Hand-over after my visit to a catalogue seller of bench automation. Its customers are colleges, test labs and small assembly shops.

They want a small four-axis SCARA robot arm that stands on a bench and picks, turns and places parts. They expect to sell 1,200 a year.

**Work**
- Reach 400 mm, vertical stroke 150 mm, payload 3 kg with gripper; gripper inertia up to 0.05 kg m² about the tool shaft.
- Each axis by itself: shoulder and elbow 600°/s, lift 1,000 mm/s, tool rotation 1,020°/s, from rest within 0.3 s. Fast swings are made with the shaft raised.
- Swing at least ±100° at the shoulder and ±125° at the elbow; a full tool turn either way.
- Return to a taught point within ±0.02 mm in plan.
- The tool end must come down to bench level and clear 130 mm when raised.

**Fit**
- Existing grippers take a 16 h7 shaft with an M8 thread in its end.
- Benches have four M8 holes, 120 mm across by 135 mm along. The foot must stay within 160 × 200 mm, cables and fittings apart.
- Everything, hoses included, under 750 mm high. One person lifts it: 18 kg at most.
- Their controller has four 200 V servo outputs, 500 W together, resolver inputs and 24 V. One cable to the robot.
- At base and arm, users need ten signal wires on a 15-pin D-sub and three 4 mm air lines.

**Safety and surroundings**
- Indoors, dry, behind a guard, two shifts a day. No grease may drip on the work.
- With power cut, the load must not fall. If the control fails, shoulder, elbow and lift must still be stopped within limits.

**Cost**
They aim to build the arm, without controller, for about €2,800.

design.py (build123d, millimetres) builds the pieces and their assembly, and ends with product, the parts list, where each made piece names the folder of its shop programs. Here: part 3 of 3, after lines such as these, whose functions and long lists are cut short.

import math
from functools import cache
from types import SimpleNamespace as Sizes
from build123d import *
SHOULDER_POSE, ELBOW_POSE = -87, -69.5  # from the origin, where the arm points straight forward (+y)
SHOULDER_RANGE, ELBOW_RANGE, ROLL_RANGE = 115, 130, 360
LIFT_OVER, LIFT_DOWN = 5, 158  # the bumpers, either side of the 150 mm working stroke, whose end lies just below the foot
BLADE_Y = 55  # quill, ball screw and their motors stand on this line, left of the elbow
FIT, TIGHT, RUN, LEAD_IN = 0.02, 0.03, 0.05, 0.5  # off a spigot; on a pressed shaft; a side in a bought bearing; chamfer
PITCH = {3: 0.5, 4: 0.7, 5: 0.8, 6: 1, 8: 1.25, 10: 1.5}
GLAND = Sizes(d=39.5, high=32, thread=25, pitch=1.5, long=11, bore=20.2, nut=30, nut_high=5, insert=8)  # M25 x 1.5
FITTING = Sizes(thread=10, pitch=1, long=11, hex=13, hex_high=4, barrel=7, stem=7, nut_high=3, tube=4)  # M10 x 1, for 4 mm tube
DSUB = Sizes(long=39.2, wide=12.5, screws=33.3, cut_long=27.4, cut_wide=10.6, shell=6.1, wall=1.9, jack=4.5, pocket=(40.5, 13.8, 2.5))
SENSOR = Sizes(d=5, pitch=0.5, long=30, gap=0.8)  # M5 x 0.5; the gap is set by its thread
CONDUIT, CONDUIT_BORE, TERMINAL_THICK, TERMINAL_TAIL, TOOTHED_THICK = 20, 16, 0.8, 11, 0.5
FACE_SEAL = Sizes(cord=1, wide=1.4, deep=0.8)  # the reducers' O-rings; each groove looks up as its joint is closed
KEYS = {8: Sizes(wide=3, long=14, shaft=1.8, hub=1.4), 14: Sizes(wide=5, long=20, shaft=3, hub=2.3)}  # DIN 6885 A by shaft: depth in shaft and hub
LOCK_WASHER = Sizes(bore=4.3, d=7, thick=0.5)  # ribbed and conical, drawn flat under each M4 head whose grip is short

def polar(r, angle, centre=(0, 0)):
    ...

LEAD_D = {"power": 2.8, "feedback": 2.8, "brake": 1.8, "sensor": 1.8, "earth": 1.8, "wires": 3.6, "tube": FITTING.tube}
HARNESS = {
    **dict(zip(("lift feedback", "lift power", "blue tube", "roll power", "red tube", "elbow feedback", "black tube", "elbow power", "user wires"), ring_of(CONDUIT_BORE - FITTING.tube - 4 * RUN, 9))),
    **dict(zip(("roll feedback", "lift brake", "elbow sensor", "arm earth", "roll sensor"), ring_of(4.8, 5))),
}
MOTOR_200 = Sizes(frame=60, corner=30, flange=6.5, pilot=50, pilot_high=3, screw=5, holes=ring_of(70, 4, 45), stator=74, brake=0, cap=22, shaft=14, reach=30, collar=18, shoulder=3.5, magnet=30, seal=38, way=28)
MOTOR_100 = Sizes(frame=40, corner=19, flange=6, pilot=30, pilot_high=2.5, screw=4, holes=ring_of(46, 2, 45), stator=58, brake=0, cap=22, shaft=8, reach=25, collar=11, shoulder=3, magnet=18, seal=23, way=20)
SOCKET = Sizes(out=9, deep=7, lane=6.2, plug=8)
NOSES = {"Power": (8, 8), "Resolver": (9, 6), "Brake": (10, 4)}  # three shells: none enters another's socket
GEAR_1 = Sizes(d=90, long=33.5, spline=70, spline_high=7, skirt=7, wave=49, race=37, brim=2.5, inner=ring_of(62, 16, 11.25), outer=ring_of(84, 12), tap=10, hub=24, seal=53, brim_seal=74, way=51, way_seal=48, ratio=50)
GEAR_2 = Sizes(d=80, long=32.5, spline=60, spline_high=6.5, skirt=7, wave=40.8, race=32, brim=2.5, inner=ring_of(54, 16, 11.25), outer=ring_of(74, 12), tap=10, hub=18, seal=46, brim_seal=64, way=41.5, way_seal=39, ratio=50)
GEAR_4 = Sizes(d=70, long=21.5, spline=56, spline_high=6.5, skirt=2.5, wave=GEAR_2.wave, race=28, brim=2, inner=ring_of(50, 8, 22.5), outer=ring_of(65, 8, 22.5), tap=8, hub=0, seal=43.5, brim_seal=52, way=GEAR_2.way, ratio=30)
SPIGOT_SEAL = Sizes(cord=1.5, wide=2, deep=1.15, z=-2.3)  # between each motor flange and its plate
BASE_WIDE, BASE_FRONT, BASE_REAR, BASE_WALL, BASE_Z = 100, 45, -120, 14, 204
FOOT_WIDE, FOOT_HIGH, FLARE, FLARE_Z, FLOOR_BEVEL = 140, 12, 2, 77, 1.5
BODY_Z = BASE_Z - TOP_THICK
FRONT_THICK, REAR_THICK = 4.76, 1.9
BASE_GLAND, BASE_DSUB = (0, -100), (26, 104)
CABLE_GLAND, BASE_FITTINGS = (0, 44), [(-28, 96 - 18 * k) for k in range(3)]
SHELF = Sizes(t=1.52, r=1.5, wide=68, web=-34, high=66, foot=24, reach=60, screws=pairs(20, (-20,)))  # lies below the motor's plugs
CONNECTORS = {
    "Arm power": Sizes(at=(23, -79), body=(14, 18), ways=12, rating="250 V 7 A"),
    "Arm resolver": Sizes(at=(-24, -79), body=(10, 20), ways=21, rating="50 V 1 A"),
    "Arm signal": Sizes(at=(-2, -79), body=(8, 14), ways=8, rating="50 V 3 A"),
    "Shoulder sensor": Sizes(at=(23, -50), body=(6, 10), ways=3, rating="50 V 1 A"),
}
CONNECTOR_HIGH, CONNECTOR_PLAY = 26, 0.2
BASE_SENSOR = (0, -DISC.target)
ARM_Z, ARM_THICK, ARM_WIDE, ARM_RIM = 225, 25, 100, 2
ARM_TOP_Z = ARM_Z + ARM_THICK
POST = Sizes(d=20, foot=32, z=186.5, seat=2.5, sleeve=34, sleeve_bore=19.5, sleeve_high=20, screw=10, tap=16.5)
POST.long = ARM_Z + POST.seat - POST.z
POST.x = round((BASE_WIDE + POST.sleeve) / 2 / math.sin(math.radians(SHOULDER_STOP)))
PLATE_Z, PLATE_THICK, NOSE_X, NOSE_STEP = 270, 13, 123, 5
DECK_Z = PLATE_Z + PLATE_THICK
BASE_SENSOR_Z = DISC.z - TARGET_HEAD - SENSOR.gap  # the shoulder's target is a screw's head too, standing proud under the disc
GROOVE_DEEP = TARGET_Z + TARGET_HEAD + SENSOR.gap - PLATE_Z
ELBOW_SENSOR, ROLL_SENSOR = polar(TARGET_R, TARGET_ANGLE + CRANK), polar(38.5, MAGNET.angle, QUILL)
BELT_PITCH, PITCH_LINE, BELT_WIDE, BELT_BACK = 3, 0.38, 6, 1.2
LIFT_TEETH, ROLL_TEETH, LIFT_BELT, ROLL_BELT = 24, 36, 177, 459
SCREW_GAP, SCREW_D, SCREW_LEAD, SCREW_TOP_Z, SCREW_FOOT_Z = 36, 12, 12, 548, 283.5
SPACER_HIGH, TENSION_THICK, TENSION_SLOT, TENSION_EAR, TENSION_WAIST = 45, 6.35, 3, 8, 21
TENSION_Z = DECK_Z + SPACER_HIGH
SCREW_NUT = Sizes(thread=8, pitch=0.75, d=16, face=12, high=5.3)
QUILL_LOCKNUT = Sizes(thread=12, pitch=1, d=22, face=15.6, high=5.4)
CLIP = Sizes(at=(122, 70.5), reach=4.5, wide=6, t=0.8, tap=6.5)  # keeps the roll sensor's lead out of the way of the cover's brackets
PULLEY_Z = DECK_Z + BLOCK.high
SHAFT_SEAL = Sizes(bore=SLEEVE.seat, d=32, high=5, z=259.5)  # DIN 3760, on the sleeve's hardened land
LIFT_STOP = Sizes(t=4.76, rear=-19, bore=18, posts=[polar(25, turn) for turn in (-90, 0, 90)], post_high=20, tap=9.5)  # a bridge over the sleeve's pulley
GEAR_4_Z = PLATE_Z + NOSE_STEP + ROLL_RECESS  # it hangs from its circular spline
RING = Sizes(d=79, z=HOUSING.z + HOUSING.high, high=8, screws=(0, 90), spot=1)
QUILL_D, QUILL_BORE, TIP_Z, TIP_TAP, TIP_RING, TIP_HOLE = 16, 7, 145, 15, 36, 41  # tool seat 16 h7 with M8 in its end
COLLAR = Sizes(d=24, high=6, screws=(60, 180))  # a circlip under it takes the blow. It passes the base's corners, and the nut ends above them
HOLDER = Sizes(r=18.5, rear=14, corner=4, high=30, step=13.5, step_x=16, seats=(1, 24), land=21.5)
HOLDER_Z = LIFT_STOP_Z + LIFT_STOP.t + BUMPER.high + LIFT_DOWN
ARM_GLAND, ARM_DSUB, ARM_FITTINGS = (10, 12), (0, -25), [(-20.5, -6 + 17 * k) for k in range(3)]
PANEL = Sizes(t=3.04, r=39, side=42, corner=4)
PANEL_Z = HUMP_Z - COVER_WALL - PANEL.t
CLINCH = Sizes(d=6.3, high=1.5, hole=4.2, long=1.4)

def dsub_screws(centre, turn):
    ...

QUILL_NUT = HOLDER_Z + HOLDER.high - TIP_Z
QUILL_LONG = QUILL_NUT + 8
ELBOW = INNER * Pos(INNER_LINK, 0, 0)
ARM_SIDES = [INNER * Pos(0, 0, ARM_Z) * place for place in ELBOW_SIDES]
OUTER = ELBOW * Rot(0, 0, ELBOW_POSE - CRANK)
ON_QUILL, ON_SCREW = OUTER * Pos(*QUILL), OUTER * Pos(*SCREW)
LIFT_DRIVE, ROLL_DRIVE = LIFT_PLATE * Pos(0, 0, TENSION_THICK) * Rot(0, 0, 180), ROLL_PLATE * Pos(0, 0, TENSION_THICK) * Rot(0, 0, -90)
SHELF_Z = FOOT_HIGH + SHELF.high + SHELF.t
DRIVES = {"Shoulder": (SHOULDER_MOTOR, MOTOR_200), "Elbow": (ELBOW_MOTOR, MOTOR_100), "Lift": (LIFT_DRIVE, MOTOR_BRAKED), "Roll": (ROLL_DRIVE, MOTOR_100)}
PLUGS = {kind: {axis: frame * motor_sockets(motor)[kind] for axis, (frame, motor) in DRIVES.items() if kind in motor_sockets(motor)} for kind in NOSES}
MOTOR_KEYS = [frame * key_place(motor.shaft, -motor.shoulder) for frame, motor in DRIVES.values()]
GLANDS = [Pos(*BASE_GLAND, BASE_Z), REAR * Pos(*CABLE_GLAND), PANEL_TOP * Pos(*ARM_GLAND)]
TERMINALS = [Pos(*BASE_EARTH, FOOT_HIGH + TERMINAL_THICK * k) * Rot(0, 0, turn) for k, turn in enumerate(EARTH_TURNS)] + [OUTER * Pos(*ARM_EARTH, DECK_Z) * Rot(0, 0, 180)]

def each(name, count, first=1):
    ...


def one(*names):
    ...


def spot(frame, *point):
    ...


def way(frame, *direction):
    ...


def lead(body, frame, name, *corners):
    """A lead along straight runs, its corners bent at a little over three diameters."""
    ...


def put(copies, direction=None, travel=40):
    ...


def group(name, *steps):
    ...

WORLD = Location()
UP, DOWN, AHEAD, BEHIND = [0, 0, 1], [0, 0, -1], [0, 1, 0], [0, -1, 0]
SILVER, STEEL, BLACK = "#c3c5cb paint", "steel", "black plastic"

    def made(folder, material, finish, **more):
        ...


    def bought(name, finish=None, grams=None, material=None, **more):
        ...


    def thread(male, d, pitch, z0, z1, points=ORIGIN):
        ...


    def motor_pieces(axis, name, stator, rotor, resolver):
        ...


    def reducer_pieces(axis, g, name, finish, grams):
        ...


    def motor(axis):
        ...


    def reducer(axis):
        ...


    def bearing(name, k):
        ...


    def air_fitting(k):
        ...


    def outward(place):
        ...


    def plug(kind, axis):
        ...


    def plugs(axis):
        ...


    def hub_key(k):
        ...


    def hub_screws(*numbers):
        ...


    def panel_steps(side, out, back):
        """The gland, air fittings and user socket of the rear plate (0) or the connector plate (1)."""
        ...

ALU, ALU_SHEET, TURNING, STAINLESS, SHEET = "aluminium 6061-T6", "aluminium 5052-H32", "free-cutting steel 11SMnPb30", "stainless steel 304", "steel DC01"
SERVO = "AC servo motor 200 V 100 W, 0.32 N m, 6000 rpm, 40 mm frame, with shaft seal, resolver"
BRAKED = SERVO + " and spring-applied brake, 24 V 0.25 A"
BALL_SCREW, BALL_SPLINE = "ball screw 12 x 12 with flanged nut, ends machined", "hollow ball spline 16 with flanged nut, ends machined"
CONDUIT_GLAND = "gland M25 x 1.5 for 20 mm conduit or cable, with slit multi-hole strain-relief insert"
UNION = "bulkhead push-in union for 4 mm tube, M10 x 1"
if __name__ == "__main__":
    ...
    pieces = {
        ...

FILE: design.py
        "Front plate": made("front_plate", STAINLESS, "stainless steel"),
        "Rear plate": made("rear_plate", STAINLESS, "stainless steel"),
        "Connector bracket": made("connector_bracket", SHEET, "zinc steel"),
        "Shoulder motor flange": made("shoulder_flange", ALU, "aluminium"),
        "Shoulder disc": made("shoulder_disc", ALU, "aluminium"),
        "Inner arm": made("inner_arm", ALU, "aluminium"),
        "Shoulder bolt cap": made("shoulder_cap", ALU_SHEET, "aluminium"),
        "Elbow bolt cap": made("elbow_cap", ALU_SHEET, "aluminium"),
        "Protective film": made("arm_film", "PET", "#3550d0 plastic"),
        "Stop post": made("stop_post", TURNING, "blackened steel"),
        "Elbow stop": made("elbow_stop", ALU, "aluminium"),
        "Outer arm plate": made("outer_plate", ALU, "aluminium"),
        "Elbow motor flange": made("elbow_flange", ALU, "aluminium"),
        "Drive block": made("drive_block", ALU, "aluminium"),
        "Bearing retainer": made("bearing_retainer", SHEET, "blackened steel"),
        "Roll sleeve": made("roll_sleeve", "steel C45", STEEL),
        "Lift pulley": made("lift_pulley", ALU, "aluminium"),
        "Roll motor pulley": made("roll_motor_pulley", ALU, "aluminium"),
        "Sleeve pulley": made("sleeve_pulley", ALU, "aluminium"),
        "Lift tension plate": made("lift_tension_plate", ALU_SHEET, "aluminium"),
        "Roll tension plate": made("roll_tension_plate", ALU_SHEET, "aluminium"),
        "Spline nut housing": made("spline_housing", TURNING, "blackened steel"),
        "Roll target ring": made("target_ring", ALU, "aluminium"),
        "Elbow buffer": made("elbow_buffer", "TPU", "black rubber"),
        "Lift stop plate": made("lift_stop_plate", STAINLESS, "stainless steel"),
        "Quill holder": made("quill_holder", ALU, "aluminium"),
        "Quill spacer": made("quill_spacer", TURNING, "blackened steel"),
        "Stop collar": made("stop_collar", TURNING, "blackened steel"),
        "Lift bumper": made("lift_bumper", "rubber NBR", "black rubber"),
        "Collar bumper": made("collar_bumper", "rubber NBR", "black rubber"),
        "Stay": made("stay", TURNING, "zinc steel"),
        "Connector plate": made("connector_plate", SHEET, "zinc steel"),
        "Cover": made("cover", "ABS", SILVER),
        "Cover bracket": made("cover_bracket", SHEET, "zinc steel"),
        **motor_pieces("Shoulder", "AC servo motor 200 V 200 W, 0.64 N m, 5000 rpm, 60 mm frame, with shaft seal, resolver", 600, 230, 90),
        **motor_pieces("Elbow", SERVO, 300, 90, 60),
        **motor_pieces("Lift", BRAKED, 300, 110, 60),
        "Lift brake": bought(BRAKED, STEEL, 170),
        **motor_pieces("Roll", SERVO, 300, 90, 60),
        **reducer_pieces("Shoulder", GEAR_1, "strain wave reducer size 20, 50:1, hat type with crossed-roller bearing", STEEL, (75, 95, 85, 250, 305)),
        **reducer_pieces("Elbow", GEAR_2, "strain wave reducer size 17, 50:1, hat type with crossed-roller bearing", STEEL, (50, 70, 55, 170, 215)),
        **reducer_pieces("Roll", GEAR_4, "hollow strain wave reducer size 17, 30:1, hat type with 70 mm crossed-roller bearing", "blackened steel", (45, 55, 50, 90, 160)),
        "Ball screw": bought(BALL_SCREW, STEEL, 205, threads=thread(True, SCREW_NUT.thread, SCREW_NUT.pitch, 0, 8)),
        "Ball nut": bought(BALL_SCREW, STEEL, 135),
        "Quill": bought(BALL_SPLINE, STEEL, 430, threads=thread(False, 8, PITCH[8], 0, TIP_TAP) + thread(True, QUILL_LOCKNUT.thread, QUILL_LOCKNUT.pitch, QUILL_LONG, QUILL_NUT - 2)),
        "Spline nut": bought(BALL_SPLINE, "blackened steel", 250),
        **{f"{name} bearing {ring} ring": bought(f"angular contact ball bearing {size}, sealed, matched back to back", STEEL, grams) for name, size in (("Screw", "708, 8 x 22 x 7"), ("Quill", "7901, 12 x 24 x 6")) for ring, grams in (("inner", 5), ("outer", 7))},
        **{f"Sleeve bearing {ring} ring": bought("BEARING 6804") for ring in ("inner", "outer")},  # with rubber seals: the lower one shuts the roll reducer's top
        "Roll shaft seal": bought(f"radial shaft seal DIN 3760 A {SHAFT_SEAL.bore} x {SHAFT_SEAL.d} x {SHAFT_SEAL.high}", "black rubber", 4, "rubber NBR"),
        "Lift belt": bought(f"timing belt {LIFT_BELT}-3GT-{BELT_WIDE}, glass cord", "black rubber", 3, "rubber CR"),
        "Roll belt": bought(f"timing belt {ROLL_BELT}-3GT-{BELT_WIDE}, glass cord", "black rubber", 7, "rubber CR"),
        **{name: bought(f"parallel key DIN 6885 A {k.wide} x {k.wide} x {k.long}", STEEL, material="steel C45") for name, k in zip(("Hub key", "Shoulder key"), KEYS.values())},
        **{name: bought(f"self-locking bearing nut M{n.thread} x {n.pitch}", STEEL, grams, threads=thread(False, n.thread, n.pitch, 0, n.high)) for name, n, grams in (("Quill locknut", QUILL_LOCKNUT, 9), ("Screw locknut", SCREW_NUT, 5))},
        "Sensor nut": bought("sensor locknut M5 x 0.5", "nickel", 0.7, "brass C360", threads=thread(False, SENSOR.d, SENSOR.pitch, 0, 2.5)),
        "Clinch nut": bought("self-clinching nut M3 for 1.5 mm sheet", "zinc steel", 0.3, threads=thread(False, 3, PITCH[3], -CLINCH.long, CLINCH.high)),
        "Sleeve circlip": bought("circlip DIN 471 20 x 1.2", "blackened steel", 1, "spring steel", flexible=True),
        **{name: bought("circlip DIN 471 16 x 1", "blackened steel", 1, "spring steel", flexible=True) for name in ("Tool retaining ring", "Collar circlip")},
        "Pulley circlip": bought("circlip DIN 471 8 x 0.8", "blackened steel", 0.2, "spring steel", flexible=True),
        "Stop sleeve": bought(f"urethane bush for a {POST.d} mm shaft, {POST.sleeve} x {POST.sleeve_high}, 95 Shore A", "black rubber", 14, "TPU"),
        "Lift stop spacer": bought("hexagon spacer M4 x 20, male and female", "zinc steel", 6, TURNING, threads=thread(True, 4, PITCH[4], 0, -8) + thread(False, 4, PITCH[4], LIFT_STOP.post_high, LIFT_STOP.post_high - 8)),
        "Lead clip": bought("push-in cable clip for 2 mm, M3 screw mount", "white plastic", 0.1, "PA6"),
        "Roll origin switch": bought("Hall-effect proximity switch M5 x 0.5, 24 V", "stainless steel", 4, threads=thread(True, SENSOR.d, SENSOR.pitch, 0, SENSOR.long)),
        "Motor spacer": bought("hexagon spacer M4 x 45, male and female", "nickel", 16, "brass C360", threads=thread(True, 4, PITCH[4], 0, -8) + thread(False, 4, PITCH[4], SPACER_HIGH, SPACER_HIGH - 10)),
        "Origin sensor": bought("inductive proximity sensor M5 x 0.5, 24 V, 1.5 mm", "stainless steel", 4, threads=thread(True, SENSOR.d, SENSOR.pitch, 0, SENSOR.long)),
        "Gland insert": bought(CONDUIT_GLAND, "black rubber", 1.5, "rubber NBR"),
        "Gland": bought(CONDUIT_GLAND, BLACK, 28, "PA6", threads=thread(True, GLAND.thread, GLAND.pitch, 0, -GLAND.long)),
        "Gland nut": bought("gland locknut M25 x 1.5", BLACK, 2, "PA6", threads=thread(False, GLAND.thread, GLAND.pitch, 0, GLAND.nut_high)),
        "Air fitting": bought(UNION, "nickel", 9, "brass C360", threads=thread(True, FITTING.thread, FITTING.pitch, 0, -FITTING.long)),
        "Fitting barrel": bought(UNION, BLACK, 1, "acetal (POM)"),
        **{f"{name} release collar": bought(UNION, finish, 0.3, "acetal (POM)") for name, finish in (("Black", BLACK), ("Red", "#e0362c plastic"), ("Blue", "#1c2436 plastic"))},
        "Fitting nut": bought("bulkhead nut M10 x 1", "nickel", 2, "brass C360", threads=thread(False, FITTING.thread, FITTING.pitch, 0, FITTING.nut_high)),
        "User socket": bought("D-sub socket, 15 ways, rear mount", "brass", 9, threads=thread(False, 3, PITCH[3], 0, -5, dsub_screws((0, 0), 0))),
        "Jack screw": bought("D-sub jack screw M3", "nickel", 1, "brass C360", threads=thread(True, 3, PITCH[3], 0, -6)),
        "Dust cap": bought("D-sub dust cap, shell A", "#e8434e plastic", 1, "LDPE"),
        **{f"{kind} plug": bought(f"keyed right-angle servo {kind.lower()} plug, {rating}", finish, 3, "PA6") for kind, rating, finish in (("Power", "4 ways, 250 V 7 A", "orange plastic"), ("Resolver", "7 ways, 50 V 1 A", "green plastic"), ("Brake", "2 ways, 50 V 3 A", BLACK))},
        **{f"{name} connector": bought(f"keyed snap-in panel connector pair, {c.ways} ways, {c.rating}", "white plastic", round(math.prod(c.body) / 25), "PA6") for name, c in CONNECTORS.items()},
        "Top plate screw": bought("ISO4762 M5x20", "zinc steel"),
        "Rear plate screw": bought("ISO7380 M4x10", "zinc steel"),
        "Lock washer": bought(f"ribbed conical lock washer M4, {LOCK_WASHER.bore} x {LOCK_WASHER.d} x {LOCK_WASHER.thick}", "zinc steel", 0.09, "spring steel"),
        "Toothed washer": bought("serrated lock washer DIN 6798 A 4.3", "zinc steel", 0.12, "spring steel"),
        "Earth terminal": bought("ring terminal M4, 0.75 mm2", "tin", 0.5, "copper"),

        **{f"{axis} {name} O-ring": bought(f"ORING {size}") for axis, m, g in (("Shoulder", MOTOR_200, GEAR_1), ("Elbow", MOTOR_100, GEAR_2)) for name, size in (("motor", f"{m.seal}x2"), ("flange", f"{g.way_seal}x{SPIGOT_SEAL.cord}"), ("spline", f"{g.seal}x1"), ("output", f"{g.brim_seal}x1"))},
        **{f"Roll {name} O-ring": bought(f"ORING {bore}x{FACE_SEAL.cord}") for name, bore in (("spline", GEAR_4.seal), ("output", GEAR_4.brim_seal))},
        **{name: bought(standard) for standard, names in {
            "ISO4762 M3x4": ["Shoulder target screw"], "ISO4762 M3x6": ["Elbow target screw"], "ISO4762 M3x12": ["Disc screw", "Retainer screw", "Cover bracket screw"], "ISO4762 M3x16": ["Elbow spline screw", "Roll reducer screw"],
            "ISO4762 M3x20": ["Shoulder spline screw", "Shoulder output screw", "Elbow output screw"],
            "ISO4762 M4x10": ["Shelf screw", "Spline nut screw", "Lift stop screw"], "ISO4762 M4x12": ["Elbow motor screw", "Lift motor screw", "Roll motor screw", "Tension screw"], "ISO7089 M4": ["Tension washer"],
            "ISO4762 M4x16": ["Elbow flange screw", "Ball nut screw"], "ISO4762 M4x25": ["Block screw", "Elbow stop screw"], "ISO4762 M5x16": ["Shoulder motor screw"],
            "ISO4762 M5x20": ["Shoulder flange screw"], "ISO4762 M10x55": ["Stop post screw"],
            "ISO7045 M3x6": ["Cover top screw", "Lead clip screw"], "ISO7045 M4x6": ["Foot earth screw"], "ISO7045 M4x8": ["Earth screw"], "ISO7045 M4x12": ["Front plate screw"],
            "ISO10642 M3x8": ["Cap screw"], "ISO10642 M3x12": ["Stay screw", "Roll output screw"], "ISO4026 M3x4": ["Hub set screw", "Collar screw"], "ISO4026 M3x5": ["Ring set screw"],
            "ISO2338 4x12": ["Dowel", "Disc dowel"], "MAGNET 2x3": ["Origin magnet"],
        }.items() for name in names},
    }

    bodies = {
        "base": one("Base body"),
        "shoulder rotor": one("Shoulder motor rotor", "Shoulder wave generator", "Shoulder key") + each("Hub set screw", 2),
        "inner arm": one("Inner arm", "Shoulder crossed-roller outer ring", "Shoulder lip seal", "Shoulder flexspline", "Shoulder output O-ring", "Shoulder disc", "Shoulder target screw", "Shoulder bolt cap", "Elbow bolt cap", "Protective film", "Stop post", "Stop sleeve", "Stop post screw", "Elbow crossed-roller outer ring", "Elbow lip seal", "Elbow flexspline", "Elbow output O-ring", "Elbow target screw")
        + each("Shoulder output screw", 12) + each("Elbow output screw", 12) + each("Disc dowel", 2) + each("Disc screw", 3) + each("Cap screw", 6) + each("Elbow stop", 2) + each("Elbow stop screw", 4),
        "outer arm": one("Outer arm plate", "Elbow crossed-roller inner ring", "Elbow circular spline", "Elbow spline O-ring", "Elbow motor flange", "Elbow motor stator", "Elbow resolver", "Elbow motor O-ring", "Elbow flange O-ring", "Drive block", "Lift tension plate", "Lift motor stator", "Lift brake", "Lift resolver", "Lift belt", "Roll tension plate", "Roll motor stator", "Roll resolver", "Roll belt", "Roll circular spline", "Roll crossed-roller inner ring", "Roll spline O-ring", "Connector plate", "Cover", "Dust cap")
        + one("Lift stop plate", "Lift bumper", "Lead clip", "Lead clip screw", "Roll origin switch", "Brake plug", "Bearing retainer") + each("Lift stop spacer", 3) + each("Lift stop screw", 3) + each("Retainer screw", 2)
        + ["Dowel-3", "Earth terminal-3", "Toothed washer-2", "Earth screw-2", "Gland-3", "Gland insert-3", "Gland nut-2", "User socket-2"] + air_fitting(3) + air_fitting(4) + air_fitting(5) + each("Fitting nut", 3, 4) + each("Jack screw", 2, 3) + each("Power plug", 3, 2) + each("Resolver plug", 3, 2) + ["Origin sensor-2"] + each("Sensor nut", 2, 2)
        + each("Elbow spline screw", 16) + each("Elbow flange screw", 4) + each("Elbow motor screw", 2) + each("Block screw", 4) + each("Motor spacer", 8) + each("Tension washer", 8) + each("Tension screw", 8) + each("Lift motor screw", 2) + each("Roll motor screw", 2) + each("Roll reducer screw", 8)
        + each("Screw bearing outer ring", 2) + each("Sleeve bearing outer ring", 2) + each("Stay", 4) + each("Stay screw", 8) + each("Cover top screw", 2) + each("Cover bracket", 4) + each("Clinch nut", 4) + each("Cover bracket screw", 4),
        "elbow rotor": one("Elbow motor rotor", "Elbow wave generator", "Hub key") + each("Hub set screw", 2, 3),
        "lift rotor": one("Lift motor rotor", "Lift pulley", "Pulley circlip") + ["Hub key-2"] + each("Hub set screw", 2, 5),
        "lift screw": one("Ball screw", "Screw locknut") + ["Lift pulley-2", "Hub key-4"] + each("Hub set screw", 2, 7) + each("Screw bearing inner ring", 2),
        "carriage": one("Quill holder", "Ball nut") + each("Ball nut screw", 4) + each("Quill bearing outer ring", 2),
        "roll rotor": one("Roll motor rotor", "Roll motor pulley") + ["Hub key-3", "Pulley circlip-2"] + each("Hub set screw", 2, 9),
        "roll input": one("Roll sleeve", "Sleeve pulley", "Sleeve circlip", "Roll wave generator") + each("Hub set screw", 2, 11) + each("Sleeve bearing inner ring", 2),
        "roll output": one("Spline nut housing", "Roll crossed-roller outer ring", "Roll flexspline", "Roll lip seal", "Roll output O-ring", "Roll shaft seal", "Roll target ring", "Origin magnet", "Elbow buffer", "Spline nut")
        + each("Roll output screw", 8) + each("Ring set screw", 2) + each("Spline nut screw", 4) + each("Lock washer", 4, 7),
        "quill": one("Quill", "Quill spacer", "Quill locknut", "Stop collar", "Collar circlip", "Collar bumper", "Tool retaining ring") + each("Collar screw", 2) + each("Quill bearing inner ring", 2),
    }

    def hinge(name, on, moves, frame, z, **more):
        return {"name": name, "type": "hinge", "on": on, "moves": moves, "at": [*spot(frame, 0, 0, 0)[:2], z], "axis": UP, **more}

    # Electrics. The controller (200 to 230 V mains, in its own cabinet) is left out; everything comes by the robot cable.
    #   Motor rails: four three-phase outputs, 200 V. Shoulder 1.7 A (5.1 A peak); elbow, lift and roll 1.1 A (3.3 A peak); leads 4 x 0.3 mm2 (5 A), plugs 7 A.
    #   The controller has the mains breaker, the 24 V fuse, and each motor's current limit and overload trip.
    #   24 V, 0.5 A rail: the lift brake (0.25 A, its own output) and the three origin sensors (10 mA each, an input each).
    #   Four resolvers: 7 V excitation, a shielded lead each to the controller's feedback ports.
    #   The shoulder motor's two leads run from the robot cable straight to its plugs, and its sensor's by a connector of its own on the bracket.
    #   The outer arm's leads meet the harness at three more: power (three motors), resolver (three) and signal (brake, elbow and roll sensors).
    #   On the outer arm each lead is only long enough for its own motor.
    #   Earth: robot cable, screw in the base's floor, conduit, screw in the outer arm plate, both on faces masked from anodising; a fourth core to each motor.
    #   The controller's stop button cuts all four motor rails and lets the brake close.
    #   Heat: the lift motor holds 37 of its 150 N and its brake takes 6 W; both shed it through the aluminium tension plate and brass spacers into the arm.
    #   User services: ten wires of 0.2 mm2 between the two D-sub sockets, and three 4 mm air tubes between the fittings.
    TUBES = ["black tube", "red tube", "blue tube"]
    SHARES = {"Arm power": ("elbow power", "lift power", "roll power"), "Arm resolver": ("elbow feedback", "lift feedback", "roll feedback"), "Arm signal": ("lift brake", "elbow sensor", "roll sensor"), "Shoulder sensor": ("shoulder sensor",)}
    pins = {name: (CONNECTORS[c].at[0], CONNECTORS[c].at[1] + (k - (len(names) - 1) / 2) * CONNECTORS[c].body[1] / 4) for c, names in SHARES.items() for k, name in enumerate(names)}
    low, high, inlet, mouth = SHELF_Z - CONNECTOR_HIGH / 2, SHELF_Z + CONNECTOR_HIGH / 2, BASE_REAR - REAR_THICK + GLAND.long, GLAND.insert - GLAND.long
    CLIP_Y, CLIP_Z = CLIP.at[1] + CLIP.reach, PULLEY_Z + CLIP.t + LEAD_D["sensor"] / 2 + RUN

    def in_base(name, *corners):
        return lead("base", WORLD, name, *corners)

    def from_robot_cable(name, y, *corners):
        """Level from the rear gland as far as y; the shoulder's leads take the holes that the tubes have in the conduit."""
        x, start, z = spot(GLANDS[1], *HARNESS[{"shoulder power": "red tube", "shoulder feedback": "black tube", "shoulder sensor": "blue tube"}.get(name, name)], mouth)
        return in_base(name, (x, start, z), (x, y, z), *corners)

    def service_loop(name, x, y, z=low):
        """Forward under the shelf and back, or across beneath the others, to its end: slack to hold the rear plate aside. The earth lead has the most."""
        start, turn, beneath, floor, roof = -78, SHELF.web - 5, FOOT_HIGH + 6, FOOT_HIGH + 10, FOOT_HIGH + 32
        back = [(x, start, floor), (x, turn, floor), (x, turn, roof), (x, y, roof)]
        across = [(-x, start, beneath), (-x, y, beneath), (x, y, beneath)]
        return from_robot_cable(name, -106, *(back if y < turn - 20 else across), (x, y, z))

    def from_conduit(name, z, *corners):
        """Straight down from the base's gland to the height z."""
        x, y, start = spot(GLANDS[0], *HARNESS[name], mouth)
        return in_base(name, (x, y, start), (x, y, z), *corners)

    def in_arm(name, z, *corners):
        x, y, start = spot(OUTER.inverse() * GLANDS[2], *HARNESS[name], mouth)
        return lead("outer arm", OUTER, name, (x, y, start), (x, y, z), *corners)

    def to_terminal(k, frame):
        """Down onto an earth terminal's tail."""
        x, y, z = spot(frame.inverse() * TERMINALS[k - 1], TERMINAL_TAIL, 0, TERMINAL_THICK)
        return (x, y, z + 12), (x, y, z)

    def to_plug(kind, axis, frame, z):
        """Down onto a plug from the height z."""
        x, y, top = spot(frame.inverse() * PLUGS[kind][axis], 0, 0, SOCKET.plug / 2)
        return (x, y, z), (x, y, top + 6)

    def into_plug(kind, x):
        """Level into the back of one of the lift motor's plugs."""
        back, y, z = spot(OUTER.inverse() * PLUGS[kind]["Lift"], 0, 0, SOCKET.plug)
        return (x, y, z), (back, y, z)

    cables = [
        # The conduit arches freely between its glands; its middle points follow the base and the inner arm but aren't fixed to them
        {"d": CONDUIT, "finish": "black plastic", "through": [
            ["base", [*BASE_GLAND, BASE_Z + mouth], UP], ["base", [*BASE_GLAND, BASE_Z + GLAND.high], UP], ["base", [13, -80, 345], [0.16, 0.21, 1]], ["base", [32, -52, 467], [0.15, 0.33, 1]],
            ["inner arm", [63, -2, 577], [0.5, 0.5, 0.8]], ["inner arm", [142, 28, 627], [1, 0.05, 0]], ["inner arm", [230, 13, 572], [0.4, -0.2, -0.9]],
            ["outer arm", spot(GLANDS[2], 0, 0, GLAND.high), DOWN], ["outer arm", spot(GLANDS[2], 0, 0, mouth), DOWN]]},
        # The robot cable is 3.5 m long and ends in the controller's plugs; only its first stretch is drawn
        {"d": CONDUIT, "finish": "#3a3a3e rubber", "through": [["base", spot(GLANDS[1], 0, 0, mouth), BEHIND], ["base", [0, -165, CABLE_GLAND[1]], BEHIND], ["base", [-90, -250, 12], [-1, -0.2, 0]]]},
        *[service_loop(name, x, y) for name, (x, y) in pins.items()],
        *[from_conduit(name, 175, (x, y, 125), (x, y, high)) for name, (x, y) in pins.items() if name in HARNESS],
        *[from_robot_cable(name, -100, (x, -100, 75), (x, -100, 112), (x, -70, 145), *to_plug(kind, "Shoulder", WORLD, 145)) for kind, name, x in (("Power", "shoulder power", 10), ("Resolver", "shoulder feedback", -10))],
        in_base("shoulder sensor", (*BASE_SENSOR, BASE_SENSOR_Z - SENSOR.long), (*BASE_SENSOR, 165), (*pins["shoulder sensor"], 135), (*pins["shoulder sensor"], high)),
        *[from_conduit(name, 172, (x + 10 * k, -96, 140), (x, -96, z), (x, inlet, z)) for k, (name, (x, z)) in enumerate(zip(TUBES, BASE_FITTINGS))],
        from_conduit("user wires", 172, (BASE_DSUB[0], -95.5, 140), (BASE_DSUB[0], -95.5, BASE_DSUB[1]), (BASE_DSUB[0], BASE_REAR + 8, BASE_DSUB[1])),
        service_loop("arm earth", *to_terminal(1, WORLD)[-1]),
        from_conduit("arm earth", 80, *to_terminal(2, WORLD)),
        in_arm("elbow power", 412, *to_plug("Power", "Elbow", OUTER, 385)),
        in_arm("elbow feedback", 415, *to_plug("Resolver", "Elbow", OUTER, 388)),
        in_arm("lift power", 422, (24, BLADE_Y + SOCKET.lane, 405), *into_plug("Power", 24)),
        in_arm("lift feedback", 420, *into_plug("Resolver", 24)),
        in_arm("lift brake", 420, *into_plug("Brake", 24)),
        in_arm("roll power", 426, *to_plug("Power", "Roll", OUTER, 411)),
        in_arm("roll feedback", 428, *to_plug("Resolver", "Roll", OUTER, 419)),
        in_arm("elbow sensor", 408, (-20, -29, 392), (-20, -29, 330), (*ELBOW_SENSOR, 315), (*ELBOW_SENSOR, PLATE_Z + GROOVE_DEEP + SENSOR.long)),
        # Under the belts and through its clip, inside the ways of the cover's brackets
        in_arm("roll sensor", 412, (39, 4, 385), (39, 4, CLIP_Z), (45, 71, CLIP_Z), (105, 71, 308), (112, CLIP_Y, 308), (117, CLIP_Y, CLIP_Z), (131, CLIP_Y, CLIP_Z), (*ROLL_SENSOR, CLIP_Z), (*ROLL_SENSOR, RING.z + RING.high + SENSOR.gap + SENSOR.long)),
        in_arm("arm earth", 424, (20, -29, 400), (20, -29, 315), *to_terminal(3, OUTER)),
        in_arm("user wires", 419, (*ARM_DSUB, 419), (*ARM_DSUB, PANEL_Z + PANEL.t - DSUB.wall - 8)),
        *[in_arm(name, 423, (*place, 423), (*place, PANEL_Z + PANEL.t - FITTING.long)) for name, place in zip(TUBES, ARM_FITTINGS)],
    ]

    # Every set screw, the stop post's screw and both target screws go in with thread locker; so do the bearing retainer's two, drawn up evenly to 0.4 N m.
    # The harness comes made up in its conduit. Its arm end goes on with the connector plate and is plugged in. Its base end is still free, and the cover
    # is passed over it; only then is it fed into the base, its gland tightened and its three connectors plugged. The cover comes off the same way.
    # The conduit and leads themselves have no steps here
    order = [
        put(one("Base body")),
        group("connectors", put(one("Connector bracket")), put([f"{name} connector-1" for name in CONNECTORS], UP, 20)),
        put(["@connectors"], UP, 190), put(each("Lock washer", 2, 5), UP, 20), put(each("Shelf screw", 2), UP, 20), put(each("Dowel", 2), UP, 15),
        *[put([copy], UP, 20) for copy in ("Earth terminal-1", "Earth terminal-2", "Toothed washer-1", "Earth screw-1")],
        group("keyed shoulder motor", put(motor("Shoulder")), put(one("Shoulder key"), outward(MOTOR_KEYS[0]), 10)),
        *[group(f"keyed {axis.lower()} motor", put(motor(axis)), hub_key(k + 1)) for k, axis in enumerate(("Elbow", "Lift", "Roll"))],
        group("shoulder motor", put(one("Shoulder motor flange")), put(one("Shoulder flange O-ring"), UP), put(one("Shoulder motor O-ring"), DOWN), put(["@keyed shoulder motor"], DOWN), put(each("Shoulder motor screw", 4), DOWN, 110),
              put(one("Shoulder wave generator"), UP), *hub_screws(1, 2), *plugs("Shoulder")),
        group("shoulder", put(one("Base top plate")), put(one("Shoulder spline O-ring"), UP), put(reducer("Shoulder"), UP), put(each("Shoulder spline screw", 16), DOWN),
              put(["@shoulder motor"], DOWN), put(each("Shoulder flange screw", 4), DOWN), put(["Origin sensor-1"], DOWN), put(["Sensor nut-1"], UP)),
        put(["@shoulder"], UP, 130), put(each("Top plate screw", 6), UP),
        group("post", put(one("Stop post")), put(one("Stop sleeve"), DOWN)),
        group("inner arm", put(one("Inner arm")), put(each("Disc dowel", 2), DOWN, 15), put(one("Shoulder disc"), DOWN), put(each("Disc screw", 3), DOWN), put(one("Shoulder target screw"), DOWN),
              put(["@post"], DOWN), put(one("Stop post screw"), DOWN, 60),
              *[step for k, place in enumerate(ARM_SIDES) for step in (put([f"Elbow stop-{k + 1}"], outward(place)), put(each("Elbow stop screw", 2, 2 * k + 1), outward(place), 55))]),
        put(one("Shoulder output O-ring"), UP), put(["@inner arm"], UP, 50), put(each("Shoulder output screw", 12), UP),
        put(one("Shoulder bolt cap"), UP), put(each("Cap screw", 3), UP), put(one("Protective film"), UP),
        group("elbow motor", put(one("Elbow motor flange")), put(one("Elbow flange O-ring"), DOWN), put(one("Elbow motor O-ring"), UP), put(["@keyed elbow motor"], UP), put(each("Elbow motor screw", 2), UP, 90),
              put(one("Elbow wave generator"), DOWN), *hub_screws(3, 4), *plugs("Elbow"), put(each("Stay", 4), UP, 10), put(each("Stay screw", 4), DOWN)),
        group("elbow reducer", put(reducer("Elbow")), put(one("Elbow target screw"), UP), put(one("Elbow spline O-ring"), UP)),
        group("sleeve", put(one("Roll sleeve")), put(one("Roll wave generator"), DOWN), put(bearing("Sleeve", 1), UP, 50)),
        group("screw", put(one("Ball screw", "Ball nut")), hub_key(4), put(["Lift pulley-2"], DOWN, 50), *hub_screws(7, 8)),
        group("block", put(one("Drive block")), put(bearing("Screw", 1), UP), put(bearing("Screw", 2), UP), put(one("Bearing retainer"), UP), put(each("Retainer screw", 2), UP), put(one("Lead clip"), UP), put(one("Lead clip screw"), UP),
              put(["@sleeve"], DOWN, 50), put(bearing("Sleeve", 2), UP), put(one("Sleeve circlip"), UP), put(one("Sleeve pulley"), UP), *hub_screws(11, 12), put(["@screw"], UP), put(one("Screw locknut"), DOWN)),
        group("lift motor", put(one("Lift tension plate")), put(["@keyed lift motor"], UP), put(each("Lift motor screw", 2), UP, 120), put(["Lift pulley-1"], DOWN), put(["Pulley circlip-1"], DOWN, 10), *hub_screws(5, 6), *plugs("Lift")),
        group("roll motor", put(one("Roll tension plate")), put(["@keyed roll motor"], UP), put(each("Roll motor screw", 2), UP, 90), put(one("Roll motor pulley"), DOWN), put(["Pulley circlip-2"], DOWN, 10), *hub_screws(9, 10), *plugs("Roll")),
        group("ring", put(one("Roll target ring")), put(one("Origin magnet"), UP, 10)),
        group("housing", put(one("Spline nut housing")), put(one("Roll shaft seal"), UP), put(one("Roll output O-ring"), UP)),
        group("roll reducer", put(reducer("Roll")), put(["@ring"], DOWN), put(["@housing"], DOWN), put(each("Roll output screw", 8), DOWN),
              *[put([f"Ring set screw-{k + 1}"], way(OUTER, *polar(1, turn), 0), 10) for k, turn in enumerate(RING.screws)], put(one("Elbow buffer"), DOWN), put(one("Roll spline O-ring"), UP)),
        group("lift stop", put(one("Lift stop plate")), put(one("Lift bumper"), UP)),
        group("holder", put(one("Quill holder")), put(bearing("Quill", 1), DOWN), put(one("Quill spacer"), UP), put(bearing("Quill", 2), UP)),
        group("collar", put(one("Stop collar")), put(one("Collar bumper"), UP)),
        group("outer arm", put(one("Outer arm plate")), put(["@elbow reducer"], DOWN), put(each("Elbow spline screw", 16), UP), put(["@roll reducer"], DOWN), put(each("Roll reducer screw", 8), UP),
              put(["Origin sensor-2", "Roll origin switch-1"], UP), put(each("Sensor nut", 2, 2), UP),
              put(["Earth terminal-3"], UP), put(["Toothed washer-2"], UP), put(["Earth screw-2"], UP),
              put(["@elbow motor"], UP), put(each("Elbow flange screw", 4), UP), put(["Dowel-3"], UP), put(["@block"], UP), put(each("Block screw", 4), UP), put(each("Lift stop spacer", 3), UP), put(each("Motor spacer", 8), UP),
              {"put": one("Lift belt"), "in_place": "threaded"}, {"put": one("Roll belt"), "in_place": "threaded"},  # laid over the ball screw onto their pulleys
              put(["@lift motor"], UP), put(["@roll motor"], UP), put(each("Tension washer", 8), UP), put(each("Tension screw", 8), UP), put(["@lift stop"], UP), put(each("Lift stop screw", 3), UP),
              put(["@holder"], UP, 70), put(each("Ball nut screw", 4), DOWN), put(one("Quill", "Spline nut"), DOWN, 320),
              put(each("Lock washer", 4, 7), DOWN), put(each("Spline nut screw", 4), DOWN), put(one("Quill locknut"), UP),
              put(["@collar"], DOWN, 65), put(one("Collar circlip"), DOWN, 50), *[put([f"Collar screw-{k + 1}"], way(OUTER, *polar(1, turn), 0), 10) for k, turn in enumerate(COLLAR.screws)],
              put(one("Tool retaining ring"), DOWN, 45)),
        put(one("Elbow output O-ring"), UP), put(["@outer arm"], UP, 150), put(each("Elbow output screw", 12), DOWN), put(one("Elbow bolt cap"), DOWN), put(each("Cap screw", 3, 4), DOWN),
        group("connector plate", put(one("Connector plate")), *panel_steps(1, UP, DOWN), put(one("Dust cap"), UP)),
        put(["@connector plate"], UP), put(each("Stay screw", 4, 5), UP),
        *[group(f"bracket {k}", put([f"Cover bracket-{k}"]), put([f"Clinch nut-{k}"], UP)) for k in range(1, 5)],
        group("cover", put(one("Cover")), *[put([f"@bracket {k}"], DOWN) for k in range(1, 5)]),
        put(["@cover"], UP, 280), put(each("Cover top screw", 2), UP), put(each("Cover bracket screw", 4), DOWN), put(one("Gland", "Gland insert"), UP),
        group("rear plate", put(one("Rear plate")), *panel_steps(0, BEHIND, AHEAD)),
        put(["@rear plate"], BEHIND), put(each("Lock washer", 4), BEHIND), put(each("Rear plate screw", 4), BEHIND), put(["Toothed washer-3"], BEHIND), put(one("Foot earth screw"), BEHIND),
        put(one("Front plate"), AHEAD), put(each("Front plate screw", 4), AHEAD),
    ]

    product = {
        "name": "Four-axis SCARA robot, 400 mm reach",
        "yearly": 1200,
        "pieces": pieces,
        "bodies": bodies,
        "joins": [
            ["Dowel-1", "Base body-1", "press"], ["Dowel-2", "Base body-1", "press"], ["Dowel-3", "Outer arm plate-1", "press"],
            *[[copy, "Inner arm-1", "press"] for copy in each("Disc dowel", 2)],
            ["Stop sleeve-1", "Stop post-1", "press"], ["Elbow buffer-1", "Spline nut housing-1", "press"], ["Roll shaft seal-1", "Spline nut housing-1", "press"],
            ["Protective film-1", "Inner arm-1", "glue"], ["Collar bumper-1", "Stop collar-1", "glue"], ["Lift bumper-1", "Lift stop plate-1", "glue"], ["Origin magnet-1", "Roll target ring-1", "glue"],
            ["Collar circlip-1", "Quill-1", "snap"], ["Tool retaining ring-1", "Quill-1", "snap"], ["Sleeve circlip-1", "Roll sleeve-1", "snap"],
            ["Pulley circlip-1", "Lift motor rotor-1", "snap"], ["Pulley circlip-2", "Roll motor rotor-1", "snap"],
            *[[key, shaft, "press"] for key, shaft in zip(one("Shoulder key") + each("Hub key", 4), [motor(axis)[1] for axis in DRIVES] + one("Ball screw"))],
            ["Roll wave generator-1", "Roll sleeve-1", "press"], ["Dust cap-1", "User socket-2", "press"],
            *[[air_fitting(k)[1], air_fitting(k)[2 * bool(k % 3)], "press"] for k in range(6)],  # the collars come captive in their fittings, and slide to let the tube go
            *[[copy, "Cover-1", "glue"] for copy in each("Cover bracket", 4)],
            *[[f"{name} connector-1", "Connector bracket-1", "snap"] for name in CONNECTORS],
            # The plugs also have a latch, which isn't drawn
            *[[plug(kind, axis), f"{axis} {part}-1", "press"] for kind, part in zip(NOSES, ("motor stator", "resolver", "brake")) for axis in PLUGS[kind]],
            *[[f"{name} bearing {ring} ring-{k}", mate, "press"] for name, ring, mate in (("Screw", "outer", "Drive block-1"), ("Quill", "outer", "Quill holder-1"), ("Sleeve", "inner", "Roll sleeve-1")) for k in (1, 2)],
            *[[copy, "Drive block-1", "glue"] for copy in each("Sleeve bearing outer ring", 2)],  # retaining compound of the kind that comes apart again
            *[[nut, copy, "press"] for nut, copy in zip(each("Clinch nut", 4), each("Cover bracket", 4))],  # clinched: the sheet flows into the nut's undercut
        ],
        # Shoulder, elbow and roll have the controller's ranges; the stop post and the elbow's buffer lie beyond them. The lift's is from bumper to bumper.
        # Folded right round behind the base, a wide gripper can stand over the feet's corners and the rear plate's fittings and cable: the controller bars the lift there.
        "joints": [
            hinge("shoulder", "base", "inner arm", WORLD, ARM_Z - 8, range=[-SHOULDER_RANGE - SHOULDER_POSE, SHOULDER_RANGE - SHOULDER_POSE]),
            hinge("elbow", "inner arm", "outer arm", ELBOW, ARM_TOP_Z + 8, range=[-ELBOW_RANGE - ELBOW_POSE, ELBOW_RANGE - ELBOW_POSE]),
            {"name": "lift", "type": "slide", "on": "outer arm", "moves": "carriage", "at": spot(ON_QUILL, 0, 0, HOLDER_Z), "axis": DOWN, "range": [-LIFT_OVER, LIFT_DOWN]},
            hinge("roll", "carriage", "quill", ON_QUILL, HOLDER_Z + HOLDER.high / 2, range=[-ROLL_RANGE, ROLL_RANGE]),
            hinge("shoulder rotor", "base", "shoulder rotor", WORLD, BODY_Z - 40),
            hinge("elbow rotor", "outer arm", "elbow rotor", ELBOW, DECK_Z + 40),
            hinge("lift screw", "outer arm", "lift screw", ON_SCREW, DECK_Z + 13),
            hinge("lift rotor", "outer arm", "lift rotor", LIFT_DRIVE, TENSION_Z + 30),
            hinge("roll output", "outer arm", "roll output", ON_QUILL, GEAR_4_Z - GEAR_4.long / 2),
            hinge("roll input", "outer arm", "roll input", ON_QUILL, DECK_Z + 9),
            hinge("roll rotor", "outer arm", "roll rotor", ROLL_DRIVE, TENSION_Z + 30),
        ],
        "stops": [{"joint": "lift", "at": -LIFT_OVER, "between": ["Collar bumper-1", "Spline nut-1"]}, {"joint": "lift", "at": LIFT_DOWN, "between": ["Quill holder-1", "Lift bumper-1"]}],
        "couples": [
            {"follows": "shoulder rotor", "drive": "shoulder", "ratio": -GEAR_1.ratio, "between": one("Shoulder wave generator", "Shoulder flexspline"), "unit": True},
            {"follows": "elbow rotor", "drive": "elbow", "ratio": GEAR_2.ratio, "between": one("Elbow wave generator", "Elbow flexspline"), "unit": True},
            {"follows": "lift screw", "drive": "lift", "ratio": 360 / SCREW_LEAD, "between": one("Ball screw", "Ball nut"), "unit": True},
            {"follows": "lift rotor", "drive": "lift screw", "between": each("Lift pulley", 2), "belt": "Lift belt-1"},
            {"follows": "roll output", "drive": "roll", "ratio": 1, "between": one("Spline nut", "Quill"), "unit": True},
            {"follows": "roll input", "drive": "roll output", "ratio": -GEAR_4.ratio, "between": one("Roll wave generator", "Roll flexspline"), "unit": True},
            {"follows": "roll rotor", "drive": "roll input", "between": one("Roll motor pulley", "Sleeve pulley"), "belt": "Roll belt-1"},
        ],
        # Motor torque x ratio x efficiency (reducers 75%, screw with its belt 90%). Peaks: the reducers' limits; for the lift, three times rated.
        # The speeds are each axis's own limit; the controller scales combined moves to the payload and to how far the quill is out.
        "drives": [
            {"joint": "shoulder", "by": motor("Shoulder")[:2], "rated": 24, "peak": 56, "speed": 600},
            {"joint": "elbow", "by": motor("Elbow")[:2], "rated": 12, "peak": 34, "speed": 600},
            {"joint": "lift", "by": motor("Lift")[:2], "rated": 150, "peak": 450, "speed": 1000, "brake": True},
            {"joint": "roll", "by": motor("Roll")[:2], "rated": 7, "peak": 16, "speed": 1020},
        ],
        "tools": [{"on": "Quill-1", "at": spot(ON_QUILL, 0, 0, TIP_Z), "payload_kg": 3}],
        "cables": cables,
        "order": order,
        "show": [
            {"move": {"lift": 120}, "seconds": 0.6}, {"move": {"lift": 0}, "seconds": 0.5},
            {"move": {"shoulder": 125, "elbow": 145, "roll": 360}, "seconds": 1.7}, {"move": {"lift": 135}, "seconds": 0.6},
            {"move": {"roll": 270}, "seconds": 0.4}, {"move": {"lift": 0}, "seconds": 0.5}, {"move": {"shoulder": 0, "elbow": 0, "roll": 0}, "seconds": 1.7},
        ],
        "stands": False,
        "mounted": one("Base body"),  # by the user's four M8 bolts
        "spec": {"grams": 15000, "volts": 200, "watts": 500, "mates": [["Quill-1", "M8"]]},
    }
